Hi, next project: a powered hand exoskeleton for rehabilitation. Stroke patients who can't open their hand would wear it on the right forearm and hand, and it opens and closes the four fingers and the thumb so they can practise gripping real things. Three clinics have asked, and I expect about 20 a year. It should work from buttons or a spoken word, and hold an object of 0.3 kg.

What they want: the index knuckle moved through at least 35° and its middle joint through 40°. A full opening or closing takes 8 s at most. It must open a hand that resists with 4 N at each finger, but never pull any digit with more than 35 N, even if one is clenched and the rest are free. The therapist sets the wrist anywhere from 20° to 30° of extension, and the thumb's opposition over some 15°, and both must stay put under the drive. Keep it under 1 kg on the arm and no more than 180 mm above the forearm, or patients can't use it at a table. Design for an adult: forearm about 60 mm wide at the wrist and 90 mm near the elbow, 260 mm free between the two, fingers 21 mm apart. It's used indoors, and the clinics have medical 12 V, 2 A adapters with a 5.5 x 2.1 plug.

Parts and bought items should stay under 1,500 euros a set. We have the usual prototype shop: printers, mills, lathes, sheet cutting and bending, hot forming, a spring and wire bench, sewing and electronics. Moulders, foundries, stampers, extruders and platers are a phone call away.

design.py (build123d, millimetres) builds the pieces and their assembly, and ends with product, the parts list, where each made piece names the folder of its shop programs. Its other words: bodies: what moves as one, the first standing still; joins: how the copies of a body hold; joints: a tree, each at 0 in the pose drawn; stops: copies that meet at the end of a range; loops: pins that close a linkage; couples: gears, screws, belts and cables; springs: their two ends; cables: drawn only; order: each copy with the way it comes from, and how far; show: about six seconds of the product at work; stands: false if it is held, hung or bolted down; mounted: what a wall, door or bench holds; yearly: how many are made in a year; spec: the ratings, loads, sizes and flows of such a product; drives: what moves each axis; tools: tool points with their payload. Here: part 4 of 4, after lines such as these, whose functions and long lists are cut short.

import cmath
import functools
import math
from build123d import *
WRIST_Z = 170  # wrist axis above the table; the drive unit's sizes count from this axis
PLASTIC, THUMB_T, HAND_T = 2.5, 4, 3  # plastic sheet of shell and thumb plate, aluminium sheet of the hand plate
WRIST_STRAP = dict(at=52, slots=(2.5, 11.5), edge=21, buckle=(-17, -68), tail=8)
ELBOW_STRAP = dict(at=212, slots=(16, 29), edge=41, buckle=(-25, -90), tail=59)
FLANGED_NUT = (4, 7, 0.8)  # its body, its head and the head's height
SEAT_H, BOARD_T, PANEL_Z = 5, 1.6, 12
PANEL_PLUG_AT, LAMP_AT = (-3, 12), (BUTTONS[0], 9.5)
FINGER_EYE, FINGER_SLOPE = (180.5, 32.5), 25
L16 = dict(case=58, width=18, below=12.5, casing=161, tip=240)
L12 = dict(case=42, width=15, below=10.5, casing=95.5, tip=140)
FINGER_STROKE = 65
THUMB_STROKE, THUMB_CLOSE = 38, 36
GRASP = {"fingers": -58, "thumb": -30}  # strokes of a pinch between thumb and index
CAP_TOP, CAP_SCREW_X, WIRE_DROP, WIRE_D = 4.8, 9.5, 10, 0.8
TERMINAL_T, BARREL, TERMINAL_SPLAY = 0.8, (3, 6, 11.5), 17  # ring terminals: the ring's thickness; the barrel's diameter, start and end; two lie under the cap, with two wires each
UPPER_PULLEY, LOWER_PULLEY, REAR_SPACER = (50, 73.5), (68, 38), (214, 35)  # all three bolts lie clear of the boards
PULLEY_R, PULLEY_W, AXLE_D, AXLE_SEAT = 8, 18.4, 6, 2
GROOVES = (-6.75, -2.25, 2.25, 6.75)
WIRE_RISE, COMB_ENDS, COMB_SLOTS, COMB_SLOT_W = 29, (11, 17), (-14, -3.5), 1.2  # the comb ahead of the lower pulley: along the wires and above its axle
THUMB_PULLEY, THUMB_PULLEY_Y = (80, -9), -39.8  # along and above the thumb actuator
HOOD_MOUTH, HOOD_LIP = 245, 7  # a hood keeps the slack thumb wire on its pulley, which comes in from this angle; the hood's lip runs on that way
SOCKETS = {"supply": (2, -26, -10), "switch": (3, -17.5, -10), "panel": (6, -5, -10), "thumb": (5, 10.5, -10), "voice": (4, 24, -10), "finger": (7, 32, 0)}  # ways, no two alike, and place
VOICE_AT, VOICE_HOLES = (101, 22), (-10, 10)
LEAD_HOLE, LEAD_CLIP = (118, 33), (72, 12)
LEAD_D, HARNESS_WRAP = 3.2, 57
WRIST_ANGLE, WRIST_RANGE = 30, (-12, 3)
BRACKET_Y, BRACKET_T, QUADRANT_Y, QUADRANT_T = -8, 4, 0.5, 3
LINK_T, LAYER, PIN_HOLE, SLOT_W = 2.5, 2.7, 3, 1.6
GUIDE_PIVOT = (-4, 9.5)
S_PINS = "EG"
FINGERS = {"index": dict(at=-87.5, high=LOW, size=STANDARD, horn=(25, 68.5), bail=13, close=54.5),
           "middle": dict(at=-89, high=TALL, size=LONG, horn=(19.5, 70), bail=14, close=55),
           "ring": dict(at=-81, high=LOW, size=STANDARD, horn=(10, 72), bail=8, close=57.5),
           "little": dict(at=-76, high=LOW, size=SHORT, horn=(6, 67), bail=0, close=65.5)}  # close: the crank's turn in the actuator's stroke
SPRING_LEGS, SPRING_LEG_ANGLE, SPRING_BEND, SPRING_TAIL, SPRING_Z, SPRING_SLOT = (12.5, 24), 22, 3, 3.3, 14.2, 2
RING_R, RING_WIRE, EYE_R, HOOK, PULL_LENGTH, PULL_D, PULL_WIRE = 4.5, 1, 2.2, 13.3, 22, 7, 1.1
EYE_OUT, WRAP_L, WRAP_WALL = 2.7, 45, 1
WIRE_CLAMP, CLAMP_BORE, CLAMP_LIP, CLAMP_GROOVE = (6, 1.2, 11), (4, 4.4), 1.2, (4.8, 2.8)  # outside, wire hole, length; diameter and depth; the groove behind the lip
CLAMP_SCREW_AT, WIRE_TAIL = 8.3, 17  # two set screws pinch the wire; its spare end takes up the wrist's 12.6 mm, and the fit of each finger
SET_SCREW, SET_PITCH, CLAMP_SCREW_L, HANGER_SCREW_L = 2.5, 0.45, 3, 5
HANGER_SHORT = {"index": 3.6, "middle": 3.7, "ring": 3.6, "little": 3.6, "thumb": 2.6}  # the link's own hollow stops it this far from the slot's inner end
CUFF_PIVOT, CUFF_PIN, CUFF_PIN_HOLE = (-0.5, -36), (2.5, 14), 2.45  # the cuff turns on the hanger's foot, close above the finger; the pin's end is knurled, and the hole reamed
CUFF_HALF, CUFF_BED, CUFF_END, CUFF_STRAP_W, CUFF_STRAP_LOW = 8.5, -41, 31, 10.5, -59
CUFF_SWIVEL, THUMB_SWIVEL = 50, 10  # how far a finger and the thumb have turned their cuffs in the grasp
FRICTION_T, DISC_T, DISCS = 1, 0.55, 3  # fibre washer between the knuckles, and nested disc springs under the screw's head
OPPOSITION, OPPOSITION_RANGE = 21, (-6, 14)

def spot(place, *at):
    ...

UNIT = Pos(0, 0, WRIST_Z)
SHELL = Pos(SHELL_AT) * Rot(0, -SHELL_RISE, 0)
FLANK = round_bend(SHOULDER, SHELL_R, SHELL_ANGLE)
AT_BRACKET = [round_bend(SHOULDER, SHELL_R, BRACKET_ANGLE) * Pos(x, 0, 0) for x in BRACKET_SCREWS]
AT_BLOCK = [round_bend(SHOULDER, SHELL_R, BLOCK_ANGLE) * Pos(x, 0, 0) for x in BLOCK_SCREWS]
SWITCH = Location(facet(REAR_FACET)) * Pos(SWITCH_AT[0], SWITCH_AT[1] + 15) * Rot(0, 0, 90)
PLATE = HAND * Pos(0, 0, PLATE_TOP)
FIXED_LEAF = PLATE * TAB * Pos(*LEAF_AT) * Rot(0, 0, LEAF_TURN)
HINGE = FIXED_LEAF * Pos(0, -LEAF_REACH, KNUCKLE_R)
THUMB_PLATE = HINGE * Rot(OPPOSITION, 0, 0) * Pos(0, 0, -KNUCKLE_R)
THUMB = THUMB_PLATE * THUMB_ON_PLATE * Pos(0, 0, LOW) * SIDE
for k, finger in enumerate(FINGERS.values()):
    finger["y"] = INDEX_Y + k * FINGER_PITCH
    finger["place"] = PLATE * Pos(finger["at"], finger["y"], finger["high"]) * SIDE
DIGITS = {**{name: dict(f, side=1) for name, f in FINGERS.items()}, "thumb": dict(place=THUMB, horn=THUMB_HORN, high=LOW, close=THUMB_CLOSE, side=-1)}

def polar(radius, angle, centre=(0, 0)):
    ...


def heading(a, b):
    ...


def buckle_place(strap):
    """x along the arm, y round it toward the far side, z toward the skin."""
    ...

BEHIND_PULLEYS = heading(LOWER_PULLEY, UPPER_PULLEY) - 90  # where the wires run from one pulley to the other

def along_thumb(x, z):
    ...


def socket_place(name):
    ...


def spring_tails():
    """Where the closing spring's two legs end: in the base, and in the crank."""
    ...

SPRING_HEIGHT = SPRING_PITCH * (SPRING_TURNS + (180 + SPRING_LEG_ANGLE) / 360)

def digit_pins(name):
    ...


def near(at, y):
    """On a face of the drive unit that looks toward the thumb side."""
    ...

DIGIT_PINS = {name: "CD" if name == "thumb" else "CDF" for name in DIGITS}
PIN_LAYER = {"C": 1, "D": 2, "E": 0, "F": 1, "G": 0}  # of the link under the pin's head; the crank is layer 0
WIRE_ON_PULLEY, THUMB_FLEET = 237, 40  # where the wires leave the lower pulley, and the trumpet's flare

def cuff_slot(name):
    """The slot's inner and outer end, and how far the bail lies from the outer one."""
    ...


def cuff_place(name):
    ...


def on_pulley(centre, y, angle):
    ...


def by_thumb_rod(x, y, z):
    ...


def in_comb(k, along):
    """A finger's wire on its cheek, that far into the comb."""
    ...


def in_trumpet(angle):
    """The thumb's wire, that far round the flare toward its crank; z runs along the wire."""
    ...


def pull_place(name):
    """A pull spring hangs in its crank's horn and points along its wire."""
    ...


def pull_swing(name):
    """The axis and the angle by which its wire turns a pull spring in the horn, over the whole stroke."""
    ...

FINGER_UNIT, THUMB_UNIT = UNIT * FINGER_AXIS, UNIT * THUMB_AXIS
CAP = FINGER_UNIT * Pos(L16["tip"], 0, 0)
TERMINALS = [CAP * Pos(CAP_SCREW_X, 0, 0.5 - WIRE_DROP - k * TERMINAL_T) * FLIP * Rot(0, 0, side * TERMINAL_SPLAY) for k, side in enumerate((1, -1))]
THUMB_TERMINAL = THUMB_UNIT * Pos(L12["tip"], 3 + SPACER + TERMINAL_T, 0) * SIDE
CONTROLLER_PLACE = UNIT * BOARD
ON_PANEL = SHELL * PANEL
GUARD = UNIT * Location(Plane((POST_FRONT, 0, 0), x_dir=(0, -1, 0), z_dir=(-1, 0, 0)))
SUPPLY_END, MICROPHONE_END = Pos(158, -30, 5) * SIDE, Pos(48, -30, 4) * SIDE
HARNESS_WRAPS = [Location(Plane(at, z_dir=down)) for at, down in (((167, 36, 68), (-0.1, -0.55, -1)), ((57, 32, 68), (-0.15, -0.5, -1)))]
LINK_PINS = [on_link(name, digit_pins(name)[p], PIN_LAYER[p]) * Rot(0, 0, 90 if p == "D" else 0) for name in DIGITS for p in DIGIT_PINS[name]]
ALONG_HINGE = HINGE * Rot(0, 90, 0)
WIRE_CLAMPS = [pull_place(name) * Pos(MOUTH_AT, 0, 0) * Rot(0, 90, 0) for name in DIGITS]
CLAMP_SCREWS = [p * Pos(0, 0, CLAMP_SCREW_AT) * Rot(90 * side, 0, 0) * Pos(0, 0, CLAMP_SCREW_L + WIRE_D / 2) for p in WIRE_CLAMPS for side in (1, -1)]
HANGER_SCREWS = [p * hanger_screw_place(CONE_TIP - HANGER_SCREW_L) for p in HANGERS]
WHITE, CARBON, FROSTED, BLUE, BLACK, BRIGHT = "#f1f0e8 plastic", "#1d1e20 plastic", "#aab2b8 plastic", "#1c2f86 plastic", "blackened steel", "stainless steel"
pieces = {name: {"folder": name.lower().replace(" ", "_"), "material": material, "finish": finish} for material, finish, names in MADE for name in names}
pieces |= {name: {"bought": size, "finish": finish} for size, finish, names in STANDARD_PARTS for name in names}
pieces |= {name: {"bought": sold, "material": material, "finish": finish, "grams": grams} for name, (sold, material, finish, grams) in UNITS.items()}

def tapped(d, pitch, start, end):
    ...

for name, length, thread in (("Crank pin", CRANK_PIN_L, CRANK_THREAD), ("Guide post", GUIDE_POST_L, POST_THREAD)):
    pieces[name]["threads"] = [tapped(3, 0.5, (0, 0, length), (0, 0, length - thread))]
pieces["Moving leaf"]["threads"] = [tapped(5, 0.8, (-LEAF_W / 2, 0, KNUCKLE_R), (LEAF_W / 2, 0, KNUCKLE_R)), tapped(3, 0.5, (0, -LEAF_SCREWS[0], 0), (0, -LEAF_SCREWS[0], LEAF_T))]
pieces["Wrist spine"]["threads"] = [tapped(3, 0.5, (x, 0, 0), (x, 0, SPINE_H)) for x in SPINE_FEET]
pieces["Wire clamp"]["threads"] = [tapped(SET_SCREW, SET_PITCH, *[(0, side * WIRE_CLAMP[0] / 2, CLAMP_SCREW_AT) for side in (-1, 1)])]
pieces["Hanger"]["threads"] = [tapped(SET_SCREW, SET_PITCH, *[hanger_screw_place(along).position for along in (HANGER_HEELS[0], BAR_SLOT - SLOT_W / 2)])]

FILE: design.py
pieces["Hanger screw"]["threads"] = [tapped(SET_SCREW, SET_PITCH, (0, 0, 0), (0, 0, SET_SCREW / 2 - HANGER_SCREW_L)) | {"male": True}]
pieces["Bracket nut"]["threads"] = [tapped(3, 0.5, (0, 0, PLASTIC), (0, 0, -FLANGED_NUT[2]))]
for name in ("Spiral wrap", "Harness wrap"):
    pieces[name]["flexible"] = True


def copies(name, *numbers):
    return [f"{name}-{k}" for k in numbers]


def numbered(name, count):
    return copies(name, *range(1, count + 1))


def each(*names):
    return [f"{name}-1" for name in names]


def xyz(v):
    return [round(c, 3) for c in v]


def way(place, *direction):
    return xyz(spot(place, *direction) - place.position)


def put(parts, direction, travel=40):
    return {"put": [parts] if isinstance(parts, str) else parts, "from": direction, "travel": travel}


def laid(part, how):
    return {"put": [part], "in_place": how}


def group(name, *steps):
    return {"group": name, "steps": [{"put": [steps[0]]}, *steps[1:]]}


NEAR, FAR, UP, DOWN = [0, -1, 0], [0, 1, 0], [0, 0, 1], [0, 0, -1]
SETS = {"index": ("Low base-1", "", 1), "middle": ("Tall base-1", "Long ", 1), "ring": ("Low base-2", "", 2), "little": ("Low base-3", "Short ", 1), "thumb": ("Thumb base-1", "Thumb ", 1)}
RELEASE_CLIPS = numbered("Release clip", 4) + ["Thumb release clip-1"]
BASE_BOLTS = numbered("Base screw", 8) + numbered("Thumb base screw", 2)
bodies = {"forearm": each("Forearm shell"),
          "finger rod": each("Finger rod", "Rod cap", "Cap screw", "Cap insert", "Wire screw", "Wire nut") + numbered("Finger terminal", 2),
          "thumb rod": each("Thumb rod", "Thumb wire screw", "Thumb terminal", "Thumb wire nut") + ["Spacer-5"],
          "upper pulley": ["Wire pulley-1"], "lower pulley": ["Wire pulley-2"], "thumb pulley": ["Thumb pulley-1"],
          "hand": each("Hand plate", "Hand pad", "Tab pad", "Hand strap", "Palm strap", "Hand bracket", "Wrist quadrant", "Fixed leaf", "Leaf dowel", "Fixed leaf screw", "Leaf nut")
          + [c for name, count in (("Hand bracket screw", 4), ("Hand bracket nut", 4), ("Quadrant screw", 2), ("Quadrant insert", 2)) for c in numbered(name, count)],
          "thumb plate": each("Thumb plate", "Thumb pad", "Thumb patch", "Thumb strap", "Thumb tab", "Thumb band", "Thumb tongue", "Tongue screw", "Tongue nut",
                              "Moving leaf", "Inner leaf screw", "Outer leaf screw", "Hinge screw", "Hinge jam nut", "Friction washer") + ["Leaf nut-2"] + numbered("Disc spring", DISCS)}
# Wrist and opposition are set for the patient with the rods run in and the wires slack. The rods are then run out, and each wire is drawn through its clamp
# until the crank's foot just meets the plate, and locked: so the whole stroke is left at any setting.
# Wrist: the clamp screw, tightened to 2 N m with a key, squeezes the quadrant between spine and washer with 2.5 kN; it holds 11 N m against the wires' 5.5 at most.
# Opposition: the screw is jammed in the moving leaf, so setting can't loosen it; the disc springs press with 1 kN, and it holds 1.8 N m against the wire's 0.8 at most.
joints = [{"name": "fingers", "type": "slide", "on": "forearm", "moves": "finger rod", "at": xyz(CAP.position), "axis": way(FINGER_UNIT, 1, 0, 0), "range": [-FINGER_STROKE, 0], "after": {"wrist": 0}},
          {"name": "thumb", "type": "slide", "on": "forearm", "moves": "thumb rod", "at": xyz(spot(THUMB_UNIT, L12["tip"], 0, 0)), "axis": way(THUMB_UNIT, 1, 0, 0), "range": [-THUMB_STROKE, 0], "after": {"wrist": 0, "opposition": 0}},
          {"name": "wrist", "type": "hinge", "on": "forearm", "moves": "hand", "at": [0, QUADRANT_Y, WRIST_Z], "axis": FAR, "range": WRIST_RANGE, "holds_by": ["Wrist spine-1", "Wrist quadrant-1"]},
          {"name": "opposition", "type": "hinge", "on": "hand", "moves": "thumb plate", "at": xyz(HINGE.position), "axis": way(HINGE, 1, 0, 0), "range": OPPOSITION_RANGE, "holds_by": ["Friction washer-1", "Fixed leaf-1"]},
          *[{"name": name, "type": "hinge", "on": "forearm", "moves": name, "at": xyz(near(at, y).position), "axis": FAR}
            for name, at, y in (("upper pulley", UPPER_PULLEY, 0), ("lower pulley", LOWER_PULLEY, 0), ("thumb pulley", along_thumb(*THUMB_PULLEY), THUMB_PULLEY_Y))]]
loops, couples, springs, wires, builds, grasp = [], [], [], [], [], {}
# The cuff straps, the palm strap and the thumb strap are two-sided hook-and-loop tape, and close on their laps; the hand strap is loop tape.
joins = [["Rope trumpet-1", "Thumb carrier-1", "press"], ["Leaf dowel-1", "Fixed leaf-1", "press"], ["Pulley pin-1", "Thumb carrier-1", "press"], ["Stop switch-1", "Near cover-1", "snap"],
         ["Liner-1", "Forearm shell-1", "glue"], *[[c, "Hand plate-1", "glue"] for c in each("Hand pad", "Tab pad")], *[[c, "Thumb plate-1", "glue"] for c in each("Thumb pad", "Thumb patch", "Thumb band")],
         ["Thumb strap-1", "Thumb plate-1", "tie"], ["Thumb tab-1", "Thumb strap-1", "sew"], *[[c, "Hand plate-1", "tie"] for c in each("Hand strap", "Palm strap")],
         ["Wrist strap-1", "Buckle body-1", "sew"], ["Elbow strap-1", "Buckle body-2", "sew"],
         *[[c, "Forearm shell-1", "tie"] for c in each("Wrist strap", "Wrist strap tail", "Elbow strap", "Elbow strap tail")],
         *[[c, "Button board-1", "solder"] for c in copies("Tactile switch", 1, 2, 3, 4) + ["Panel plug-1"]],
         *[[f"{name.capitalize()} socket-1", "Controller board-1", "solder"] for name in SOCKETS],
         *[[f"{insert}-{k}", f"{host}-1", "press"] for insert, host, numbers in (
             ("Seat insert", "Panel seat", (1, 2)), ("Foot insert", "Frame", range(1, 5)), ("Frame insert", "Frame", range(1, 6)), ("Guard insert", "Frame", (1, 2)), ("Cap insert", "Rod cap", (1,)),
             ("Carrier insert", "Thumb carrier", (1, 2)), ("Cover insert", "Near cover", (1, 2, 3)), ("Far cover insert", "Far plate", (1, 2, 3)),
             ("Board insert", "Far plate", range(1, 7)), ("Quadrant insert", "Hand bracket", (1, 2)), ("Bracket nut", "Forearm shell", (1, 2))) for k in numbers]]

for k, (name, digit) in enumerate(DIGITS.items(), 1):
    thumb, place, side = name == "thumb", digit["place"], digit["side"]
    base, prefix, number = SETS[name]
    link = lambda kind: f"{prefix}{kind if prefix else kind.capitalize()} link-{number}"
    crank, guide_link, arc_link = f"{name.capitalize()} crank-1", link("guide"), "Thumb link-1" if thumb else link("arc")
    pins = {p: (f"Link pin-{3 * k - 2 + i}", f"Pin clip-{3 * k - 2 + i}") for i, p in enumerate(DIGIT_PINS[name])}
    pins |= {p: (f"Long link pin-{2 * k - 1 + i}", f"Pin clip-{len(LINK_PINS) + 2 * k - 1 + i}", f"Link spacer-{2 * k - 1 + i}") for i, p in enumerate("" if thumb else S_PINS)}
    ground, drive, last, slotted = ("thumb plate", "thumb", "thumb arc", arc_link) if thumb else ("hand", "fingers", f"{name} tip", link("tip"))
    straps = each("Thumb tip strap", "Thumb middle strap") if thumb else [f"Tip strap-{k}", f"Middle strap-{k}"]
    closer = "Thumb spring-1" if thumb else f"Closing spring-{k}"
    axis, out, back, ahead = way(place, 0, 0, 1), way(place, 0, 0, side), way(place, 0, 0, -side), way(place, -1, 0, 0)
    at = lambda p, layer: xyz(spot(place, *p, side * layer * LAYER))
    pin_at = lambda p: at(digit_pins(name)[p], PIN_LAYER[p] - 0.5)
    hinge = lambda part, on, where: {"name": f"{name} {part}", "type": "hinge", "on": on, "moves": f"{name} {part}", "at": where, "axis": axis}
    bodies[ground] += [base, closer, *[f"{part}-{k}" for part in ("Crank pin", "Crank sleeve", "Crank screw", "Guide post", "Post screw", "Post clip")], *BASE_BOLTS[2 * k - 2:2 * k], *copies("Base nut", 2 * k - 1, 2 * k)]
    bodies |= {f"{name} crank": [crank, *pins.get("E", ())], f"{name} guide": [guide_link, *pins["D"]], f"{name} arc": [arc_link, *pins["C"], *pins.get("F", ())],
               f"{name} pull": [RELEASE_CLIPS[k - 1], *[f"{part}-{k}" for part in ("Horn ring", "Pull spring", "Wire clamp", "Spiral wrap")], *copies("Wire clamp screw", 2 * k - 1, 2 * k)],
               f"{name} hanger": [f"{part}-{k}" for part in ("Hanger", "Bail", "Hanger screw")],
               f"{name} cuff": [f"{part}-{k}" for part in ("Cuff", "Cuff pin", "Cuff pad")] + straps}
    joints += [hinge("crank", ground, at((0, 0), 0)), hinge("guide", ground, at(GUIDE_PIVOT, 2)), hinge("arc", f"{name} crank", pin_at("C")),
               hinge("pull", f"{name} crank", at(digit["horn"], 0)) | {"axis": xyz(pull_swing(name)[0]), "slack": True}]
    loops.append({"between": [f"{name} guide", f"{name} arc"], "at": pin_at("D"), "axis": axis})
    steps = [put(f"Guide post-{k}", back), put(f"Post screw-{k}", out), put(closer, back), put(guide_link, back), put(f"Post clip-{k}", ahead),
             put(f"Crank sleeve-{k}", back), put(crank, back), put(f"Crank pin-{k}", back), put(f"Crank screw-{k}", out),
             put(arc_link, way(place, -1, 1, 0), 80), put([pins["C"][0], pins["D"][0]], out), put(pins["C"][1], ahead, 15), put(pins["D"][1], way(place, 0, -side, 0), 15)]
    if thumb:
        bodies["thumb arc"] += ["Thumb cheek-1", *[c for part in ("Cheek spacer", "Cheek screw", "Cheek nut") for c in copies(part, 1, 2)]]
        steps += [put(copies("Cheek screw", 1, 2), out), put(copies("Cheek spacer", 1, 2), back), put("Thumb cheek-1", back), put(copies("Cheek nut", 1, 2), back)]
    else:
        bodies |= {f"{name} s": [link("S")], f"{name} tip": [slotted, *pins["G"]]}
        joints += [hinge("s", f"{name} crank", pin_at("E")), hinge("tip", f"{name} arc", pin_at("F"))]
        loops.append({"between": [f"{name} s", f"{name} tip"], "at": pin_at("G"), "axis": axis})
        steps += [put(slotted, back), put([pins[p][0] for p in "EFG"], out), put(pins["F"][1], ahead, 10), put([pins[p][2] for p in S_PINS], back), put(link("S"), back),
                  *[put(pins[p][1], ahead, 10) for p in S_PINS]]
    inner, outer, along = cuff_slot(name)
    below = way(cuff_place(name), 0, -1, 0)
    joints += [{"name": f"{name} hanger", "type": "slide", "on": last, "moves": f"{name} hanger", "at": xyz(cuff_place(name).position), "axis": way(place, *polar(1, heading(inner, outer)), 0),
                "range": [round(along - math.dist(inner, outer) + HANGER_SHORT[name], 1), along], "holds_by": [f"Hanger-{k}", slotted]},
               hinge("cuff", f"{name} hanger", xyz(spot(cuff_place(name), *CUFF_PIVOT))) | {"slack": True}]
    grasp[f"{name} cuff"] = THUMB_SWIVEL if thumb else CUFF_SWIVEL
    builds.append(group(name, base, *steps, put(f"Hanger-{k}", below), laid(f"Bail-{k}", "opened"), put(f"Hanger screw-{k}", way(HANGER_SCREWS[k - 1], 0, 0, 1), 15),
                        put(f"Cuff-{k}", below), put(f"Cuff pin-{k}", way(place, 0, 0, -1), 25), put(f"Cuff pad-{k}", below), *[laid(strap, "tied") for strap in straps]))
    # A wire only pulls: it opens its digit, the closing spring shuts it, and it goes slack once the digit meets an object or the palm.
    stroke = THUMB_STROKE if thumb else FINGER_STROKE
    couples.append({"follows": f"{name} crank", "drive": drive, "ratio": -digit["close"] / stroke, "cable": True})
    grasp[f"{name} pull"] = round(-pull_swing(name)[1] * GRASP[drive] / stroke)  # a pull spring hangs loose in its ring, and its wire keeps it in line
    fixed, moving = spring_tails()
    springs.append({"copy": closer, "from": [ground, xyz(spot(place, *fixed, side * (SPRING_Z + SPRING_TAIL)))], "to": [f"{name} crank", xyz(spot(place, *moving, side * (SPRING_Z - SPRING_HEIGHT - SPRING_TAIL)))]})
    joins += [[RELEASE_CLIPS[k - 1], f"Wire clamp-{k}", "snap"], [RELEASE_CLIPS[k - 1], f"Pull spring-{k}", "linked"],
              [f"Cuff pin-{k}", f"Cuff-{k}", "press"], [f"Cuff pad-{k}", f"Cuff-{k}", "glue"], *[[strap, f"Cuff-{k}", "glue"] for strap in straps]]
    # Each wire is swaged into its terminal at the rod. Its other end passes through the wire clamp, which sets its length; the spare end lies between the clip's prongs.
    pull_at = pull_place(name)
    ends = [[f"{name} pull", xyz(spot(WIRE_CLAMPS[k - 1], 0, 0, z)), way(pull_at, -1, 0, 0)] for z in (WIRE_CLAMP[2], CLAMP_SCREW_AT - WIRE_TAIL)]
    in_barrel = lambda body, terminal, y: [[body, xyz(spot(terminal, -x, y, BARREL[0] / 2)), way(terminal, -1, 0, 0)] for x in (BARREL[1] + 1.2, BARREL[2])]
    if thumb:
        route = in_barrel("thumb rod", THUMB_TERMINAL, 0)
        route += [["forearm", xyz(by_thumb_rod(x, THUMB_PULLEY_Y, z)), way(THUMB_UNIT, dx, 0, dz)] for a in (90, 180, 270) for (x, z), (dx, dz) in [(polar(PULLEY_R, a, THUMB_PULLEY), polar(1, a + 90))]]
        route += [["forearm", xyz(p.position), way(p, 0, 0, 1)] for p in (in_trumpet(0), in_trumpet(THUMB_FLEET))]
    else:
        y, depth = GROOVES[k - 1], COMB_ENDS[1] - COMB_ENDS[0]
        route = in_barrel("finger rod", TERMINALS[y > 0], WIRE_D / 2 * (-1 if k % 2 else 1))
        route += [["forearm", xyz(on_pulley(centre, y, a)), [round(math.sin(math.radians(a)), 3), 0, round(-math.cos(math.radians(a)), 3)]]
                  for centre, angles in ((UPPER_PULLEY, (90 - FINGER_SLOPE, BEHIND_PULLEYS)), (LOWER_PULLEY, (BEHIND_PULLEYS, -50, WIRE_ON_PULLEY))) for a in angles]
        route += [["forearm", xyz(in_comb(k - 1, 0)), xyz((in_comb(k - 1, 0.1) - in_comb(k - 1, 0)).normalized())], ["forearm", xyz(in_comb(k - 1, depth)), way(pull_at, -1, 0, 0)]]
    wires.append({"d": WIRE_D, "finish": BRIGHT, "through": route + ends})


def normal(place):
    return way(place, 0, 0, 1)


def beneath(place):
    return way(place, 0, 0, -1)


def one_by_one(name, places, direction, first=1, travel=15):
    return [put(f"{name}-{k}", direction(place), travel) for k, place in enumerate(places, first)]


def on_shell(places):
    return [SHELL * p for p in places]


def nuts_on(first, plate, aside):
    """A base's two nuts come in from the side, under the post screws."""
    return {"put": copies("Base nut", first, first + 1), "path": [way(plate, 0, 0, 3.5), [10 * c for c in aside]]}


def hooked_on(clip, pull):
    """A clip is slipped over the end of its spring's hook, and turned into line."""
    return {"put": [clip], "turn": {"at": xyz(spot(pull, HOOK + PULL_LENGTH + EYE_OUT, 0, 0)), "axis": beneath(pull), "angle": 90}, "path": [way(pull, -1.2, 0, 0), way(pull, 0, -15, 0)]}


ROD_WAY, THUMB_WAY, PANEL_WAY, PLATE_WAY = way(FINGER_UNIT, 1, 0, 0), way(THUMB_UNIT, 1, 0, 0), normal(ON_PANEL), normal(PLATE)
order = [
    {"put": ["Forearm shell-1"]},
    group("panel", "Panel seat-1", put(numbered("Seat insert", 2), beneath(SHELL * FLANK), 15), put(numbered("Panel screw", 4), beneath(ON_PANEL), 25),
          group("button board", "Button board-1", put(numbered("Tactile switch", 4) + ["Panel plug-1"], PANEL_WAY), put(each("Green button", "Yellow button", "Blue button", "Red button"), PANEL_WAY)),
          put("@button board", PANEL_WAY), put("Button plate-1", PANEL_WAY), put(numbered("Panel nut", 4), PANEL_WAY)),
    put("@panel", PANEL_WAY), put(numbered("Seat screw", 2), beneath(SHELL * FLANK), 15),
    group("thumb drive", "Thumb carrier-1", put(numbered("Carrier insert", 2), FAR, 15), put("Thumb pulley-1", way(THUMB_UNIT * Rot(0, -HOOD_MOUTH, 0), 1, 0, 0), 30), put("Pulley pin-1", NEAR), put("Rope trumpet-1", THUMB_WAY, 15),
          group("thumb actuator", "Thumb motor-1", put(each("Thumb casing", "Thumb rod"), THUMB_WAY, 120)), put("@thumb actuator", way(THUMB_UNIT, -1, 0, 0), 80), put("Spacer-2", normal(THUMB_UNIT), 20),
          put("Thumb eye screw-1", NEAR), put("Thumb eye nut-1", FAR), put("Thumb wire nut-1", normal(THUMB_UNIT), 20), put("Spacer-5", NEAR), put("Thumb terminal-1", NEAR), put("Thumb wire screw-1", NEAR)),
    group("finger actuator", "Finger motor-1", put(each("Finger casing", "Finger rod"), ROD_WAY, 200), put("Casing clamp-1", ROD_WAY, 160),
          group("rod cap", "Rod cap-1", put("Cap insert-1", beneath(CAP), 15), *one_by_one("Finger terminal", TERMINALS, normal), put("Wire screw-1", beneath(CAP)), put("Wire nut-1", normal(CAP))),
          put("@rod cap", ROD_WAY), put("Cap screw-1", normal(CAP))),
    group("far plate", "Far plate-1", put(numbered("Far cover insert", 3) + numbered("Board insert", 6), FAR, 15), put("Cable clip-2", FAR), put("Clip screw-1", FAR), put("Clip nut-1", NEAR)),
    # The frame is filled and closed lying on its side; axles, comb and actuator stand in their seats, and two pegs lead the far plate onto them.
    group("frame", "Frame-1", put(numbered("Foot insert", 4), beneath(SHELL), 15), put(numbered("Frame insert", 5), FAR, 15), put(numbered("Guard insert", 2), normal(GUARD), 15),
          put("Front guard-1", normal(GUARD)), put(numbered("Guard screw", 2), normal(GUARD)), put(numbered("Carrier screw", 2), FAR), put(copies("Spacer", 3, 4), NEAR), put("@thumb drive", NEAR),
          put(numbered("Axle", 3), FAR), put(numbered("Wire pulley", 2), FAR), put("Wire comb-1", FAR), put("@finger actuator", FAR),
          put("@far plate", FAR), put("Cable clip-1", FAR), put(numbered("Frame screw", 5) + ["Comb bolt-1"], FAR), put("Comb nut-1", NEAR), put("Spacer-1", normal(FINGER_UNIT), 20), put("Eye bolt-1", FAR), put("Eye nut-1", NEAR),
          put("Wrist spine-1", beneath(SHELL)), put(numbered("Spine screw", 2), beneath(SHELL), 20)),
    put("@frame", UP), put(numbered("Foot screw", 4), beneath(SHELL), 20),
    group("wrist bracket", "Wrist bracket-1", put("Ear screw-1", FAR), put("Ear nut-1", NEAR)),
    *one_by_one("Bracket nut", on_shell(AT_BRACKET), beneath), put("@wrist bracket", [-1, 0, 0.2], 60), *one_by_one("Bracket screw", on_shell(AT_BRACKET), normal),
    put("Thumb block-1", normal(SHELL * AT_BLOCK[0]), 30), *one_by_one("Block screw", on_shell(AT_BLOCK), beneath), *one_by_one("Block nut", on_shell(AT_BLOCK), normal),
    *builds,
    group("thumb plate", "Thumb plate-1", put("@thumb", normal(THUMB_PLATE), 60), put(BASE_BOLTS[-2:], beneath(THUMB_PLATE)), nuts_on(9, THUMB_PLATE, way(THUMB, 0, 0, -1)),
          put("Moving leaf-1", normal(THUMB_PLATE)), put("Thumb patch-1", normal(THUMB_PLATE)), put("Thumb tongue-1", way(THUMB_PLATE, 1, 0.3, 0)),
          put(each("Inner leaf screw", "Outer leaf screw", "Tongue screw"), beneath(THUMB_PLATE)), put(["Leaf nut-2", "Tongue nut-1"], normal(THUMB_PLATE)),
          put("Friction washer-1", beneath(ALONG_HINGE), 10), group("fixed leaf", "Fixed leaf-1", put("Leaf dowel-1", beneath(FIXED_LEAF), 15)), put("@fixed leaf", way(FIXED_LEAF, 0, 1, 0), 20),
          group("hinge screw", "Hinge screw-1", *one_by_one("Disc spring", DISCS * [ALONG_HINGE], normal, travel=30)), put("@hinge screw", beneath(ALONG_HINGE), 30), put("Hinge jam nut-1", normal(ALONG_HINGE), 15),
          put("Thumb pad-1", beneath(THUMB_PLATE)), laid("Thumb strap-1", "threaded"), laid("Thumb tab-1", "tied"), laid("Thumb band-1", "tied")),
    group("hand", "Hand plate-1",
          group("hand bracket", "Hand bracket-1", put(numbered("Quadrant insert", 2), NEAR, 15), put("Wrist quadrant-1", PLATE_WAY), put(numbered("Quadrant screw", 2), FAR)),
          put("@hand bracket", PLATE_WAY), put(numbered("Hand bracket screw", 4), beneath(PLATE)), put(numbered("Hand bracket nut", 4), PLATE_WAY),
          *[step for k, name in reversed(list(enumerate(FINGERS, 1))) for step in (
              put(f"@{name}", NEAR, 120), put(BASE_BOLTS[2 * k - 2:2 * k], beneath(PLATE)), nuts_on(2 * k - 1, PLATE, NEAR))],
          {"put": ["@thumb plate"], "path": [way(FIXED_LEAF, 0, 0, 4), way(FIXED_LEAF, 0, -60, 30)]}, put("Fixed leaf screw-1", beneath(FIXED_LEAF)), put("Leaf nut-1", normal(FIXED_LEAF)),
          put("Hand pad-1", beneath(PLATE), 20), put("Tab pad-1", beneath(FIXED_LEAF), 20), laid("Hand strap-1", "threaded"), laid("Palm strap-1", "threaded")),
    put("@hand", [-1, 0, 0], 150), put(numbered("Wrist bush", 2), NEAR, 15), put(numbered("Wrist screw", 2), NEAR), put(numbered("Wrist washer", 2), FAR), put(numbered("Wrist lock nut", 2), FAR),
    *[step for k, name in enumerate(DIGITS, 1) for step in (
        group(f"{name} pull", f"Pull spring-{k}", hooked_on(RELEASE_CLIPS[k - 1], pull_place(name)), put(f"Wire clamp-{k}", normal(WIRE_CLAMPS[k - 1]), 15),
              *one_by_one("Wire clamp screw", CLAMP_SCREWS[2 * k - 2:2 * k], normal, 2 * k - 1)),
        put(f"@{name} pull", normal(pull_place(name)) if name == "thumb" else FAR, 90), laid(f"Horn ring-{k}", "threaded"), laid(f"Spiral wrap-{k}", "wound"))],
    group("controller", "Controller board-1", put([f"{name.capitalize()} socket-1" for name in SOCKETS], FAR)),
    put("@controller", FAR), put("Voice module-1", FAR), put(numbered("Board screw", 6), FAR),
    group("near cover", "Near cover-1", put(numbered("Cover insert", 3), FAR, 20), put("Stop switch-1", normal(SWITCH), 25)),
    put("@near cover", NEAR, 80), put(numbered("Cover bolt", 3), FAR), put("Far cover-1", FAR, 60), put(numbered("Far cover screw", 3), FAR),
    put("Liner-1", DOWN, 60), laid("Wrist strap-1", "threaded"), laid("Elbow strap-1", "threaded"),
    *[put([f"Buckle body-{k}", f"Buckle lever-{k}"], beneath(SHELL * buckle_place(strap))) for k, strap in enumerate((WRIST_STRAP, ELBOW_STRAP), 1)],
    laid("Wrist strap tail-1", "threaded"), laid("Elbow strap tail-1", "threaded"), put(each("Supply plug", "Microphone"), UP, 20), laid("Harness wrap-1", "wound"), laid("Harness wrap-2", "wound")]


def run(*points):
    """Points of a lead and its direction there, counted from the wrist axis."""
    return [["forearm", [x, y, z + WRIST_Z], list(direction)] for x, y, z, direction in points]


def at_port(place, at, direction):
    return [["forearm", xyz(spot(place, *at)), way(place, *direction)]]


def from_socket(name, pin=0):
    return at_port(CONTROLLER_PLACE * socket_place(name), (pin, -8.2, 2.4), (0, -1, 0))


def to_socket(name, pin=0):
    return at_port(CONTROLLER_PLACE * socket_place(name), (pin, -8.2, 2.4), (0, 1, 0))


def hanging(wrap, end):
    return at_port(wrap, (0, 0, 0), UP) + at_port(wrap, (0, 0, HARNESS_WRAP), UP) + at_port(end, (0, 0, 0), UP)


AHEAD, BACK, RUBBER = [-1, 0, 0], [1, 0, 0], "black rubber"
# Supply rails
# +12V: a medical 12 V 2 A adapter on the in-line socket, by the supply lead to J1, through the 1.5 A resettable fuse F1; 1.0 A at most.
# VM, 12 V 0.9 A: from +12V through the stop switch (J2, two leads), which cuts both motors. U1 reads their current at the shunt R3, on ADC2.
# +5V, 0.12 A: regulator U2 on +12V; controller U1, both potentiometers, the button board and the voice module.
# Finger motor, 0.65 A stalled, and its potentiometer: bridge B of U3 (TB6612FNG, 1.2 A) and ADC0, by the five-core lead to J6.
# Thumb motor, 0.25 A stalled, and its potentiometer: bridge A of U3 and ADC1, by the five-core lead to J4.
# Four buttons: PD2 to PD4 and PB6, by the six-core lead to J3. Voice module: serial port, by the four-core lead to J5; its microphone hangs on a screened lead.
# No brakes or fans: unpowered, the actuators hold 46 and 22 N against the closing springs' 39 and 11 N. The controller's program is not part of this design.
leads = [
    {"d": LEAD_D, "finish": RUBBER, "through": from_socket("supply") + run((178, 15.1, -3.5, AHEAD), (163, 15.1, -3.5, AHEAD), (150, 29, -10, (0, 1, -0.6)), (160, 50, -45, (0.4, 0.1, -1)))
     + hanging(HARNESS_WRAPS[0], SUPPLY_END)},
    {"d": LEAD_D, "finish": RUBBER, "through": run((VOICE_AT[0] - 13, 16, 26, AHEAD), (78.5, 15.1, 16, DOWN), (78.5, 15.1, 7, DOWN), (73, 28, -12, (-0.3, 1, -0.9)), (66, 45, -48, (-0.1, 0.1, -1)))
     + hanging(HARNESS_WRAPS[1], MICROPHONE_END)},
    {"d": 2.2, "finish": "#8c1c14 plastic", "through": at_port(FINGER_UNIT, (L16["case"], 0, -9.5), (1, 0, 0)) + run((112, 0, 50, (-1, 0, -0.2)), (97, -1, 51, (-1, 0, 0)), (88, -2, 41, DOWN), (98, -2, 31, BACK), (108, -2, 32, BACK),
                                                                                                                  (LEAD_HOLE[0], 10, LEAD_HOLE[1], (0.3, 1, 0))) + to_socket("finger")},
    {"d": 2.2, "finish": RUBBER, "through": at_port(THUMB_UNIT, (L12["case"], 0, -8.2), (1, 0, 0)) + run((131, -31, 14, DOWN), (138, -22, 4, (0.6, 1, -0.2)), (144, 0, 4, (0.2, 1, 0)), (153, 17, 0, (1, 0.6, 0))) + to_socket("thumb")},
    {"d": 2.6, "finish": "#1468b8 plastic", "through": at_port(ON_PANEL, (PANEL_PLUG_AT[0], PANEL_PLUG_AT[1] + 17.25, SEAT_H + BOARD_T + 1.3), (0, 1, 0))
     + run((134, -27, 0, (1, 0.9, 0.3)), (150, -8, 8, (0.4, 1, 0)), (155, 14, 3, (0.4, 1, -0.5)), (167, 24, -1, BACK)) + to_socket("panel")},
    {"d": 2.4, "finish": RUBBER, "through": from_socket("voice") + run((139, 20, 1, AHEAD), (114, 17, 3, AHEAD), (VOICE_AT[0] + 4, 16, VOICE_AT[1] - 9, UP))},
    *[{"d": 1.3, "finish": "red plastic", "through": at_port(UNIT * SWITCH, (3.5 * side, 0, -17.1), DOWN)
       + run((197 - 2 * side, -17, 52, (0, 0.4, -1)), (201, -7 + side, 45, (0.3, 1, -0.3)), (205, side, 34, DOWN), (204, side, 6, (-0.2, 0, -1)), (196 + side, 11, -1.5, (-0.3, 1, 0))) + to_socket("switch", 2 * side)} for side in (-1, 1)]]

REST = {"fingers": 0, "thumb": 0, "wrist": 0, "opposition": 0} | {name: 0 for name in grasp}
SETTING = {"wrist": -10, "opposition": 10, "fingers": -15, "thumb": -8}  # the rods pay out more wire than the setting takes

product = {
    "name": "Hand rehabilitation exoskeleton", "yearly": 20, "pieces": pieces, "bodies": bodies, "joins": joins, "joints": joints, "loops": loops, "couples": couples, "springs": springs,
    "cables": wires + leads, "order": order,
    "drives": [{"joint": "fingers", "by": ["Finger casing-1", "Finger rod-1"], "rated": 75, "peak": 100, "speed": 20},
               {"joint": "thumb", "by": ["Thumb casing-1", "Thumb rod-1"], "rated": 31, "peak": 42, "speed": 13}],
    # The closing springs, not the actuators, hold what is grasped: 4 to 5 N at each finger's cuff in the grasp, 17 N in all, and 8.5 N at the thumb's
    "tools": [{"on": "Cuff-1", "at": xyz(spot(cuff_place("index"), 0, CUFF_BED, 0)), "payload_kg": 0.2}, {"on": "Cuff-5", "at": xyz(spot(cuff_place("thumb"), 0, CUFF_BED, 0)), "payload_kg": 0.3}],
    "stops": [{"joint": "wrist", "at": end, "between": ["Wrist quadrant-1", "Wrist screw-2"]} for end in WRIST_RANGE]
    + [{"joint": "opposition", "at": end, "between": ["Moving leaf-1", "Hand plate-1"]} for end in OPPOSITION_RANGE],
    "spec": {"grams": 800,
             "volts": 12, "watts": 12,
             # Against a stiff hand each actuator gives its rated force, which the fingers' four wires share; the thumb's release lets go below it.
             "loads": [{"on": f"{name.capitalize()} crank-1", "newtons": 31 if name == "thumb" else 19, "way": way(pull_place(name), 1, 0, 0), "at": xyz(pull_place(name).position)} for name in DIGITS]
             + [{"on": "Hand plate-1", "newtons": 75, "way": way(pull_place("middle"), 1, 0, 0), "at": xyz(pull_place("middle").position)}],  # all four together: 4.1 N m at the wrist
             "work": [{"drive": "fingers", "by": "motor", "out": "index crank", "travel": FINGERS["index"]["close"], "newtons": 200, "rated": 100},
                      {"drive": "thumb", "by": "motor", "out": "thumb crank", "travel": THUMB_CLOSE, "newtons": 300, "rated": 42}]},
    "show": [{"move": REST | grasp | GRASP, "seconds": 2.5}, {"move": REST, "seconds": 2.5}, {"move": REST | SETTING, "seconds": 1.2}, {"move": REST, "seconds": 1.2}],
    "stands": False, "mounted": ["Forearm shell-1"]}
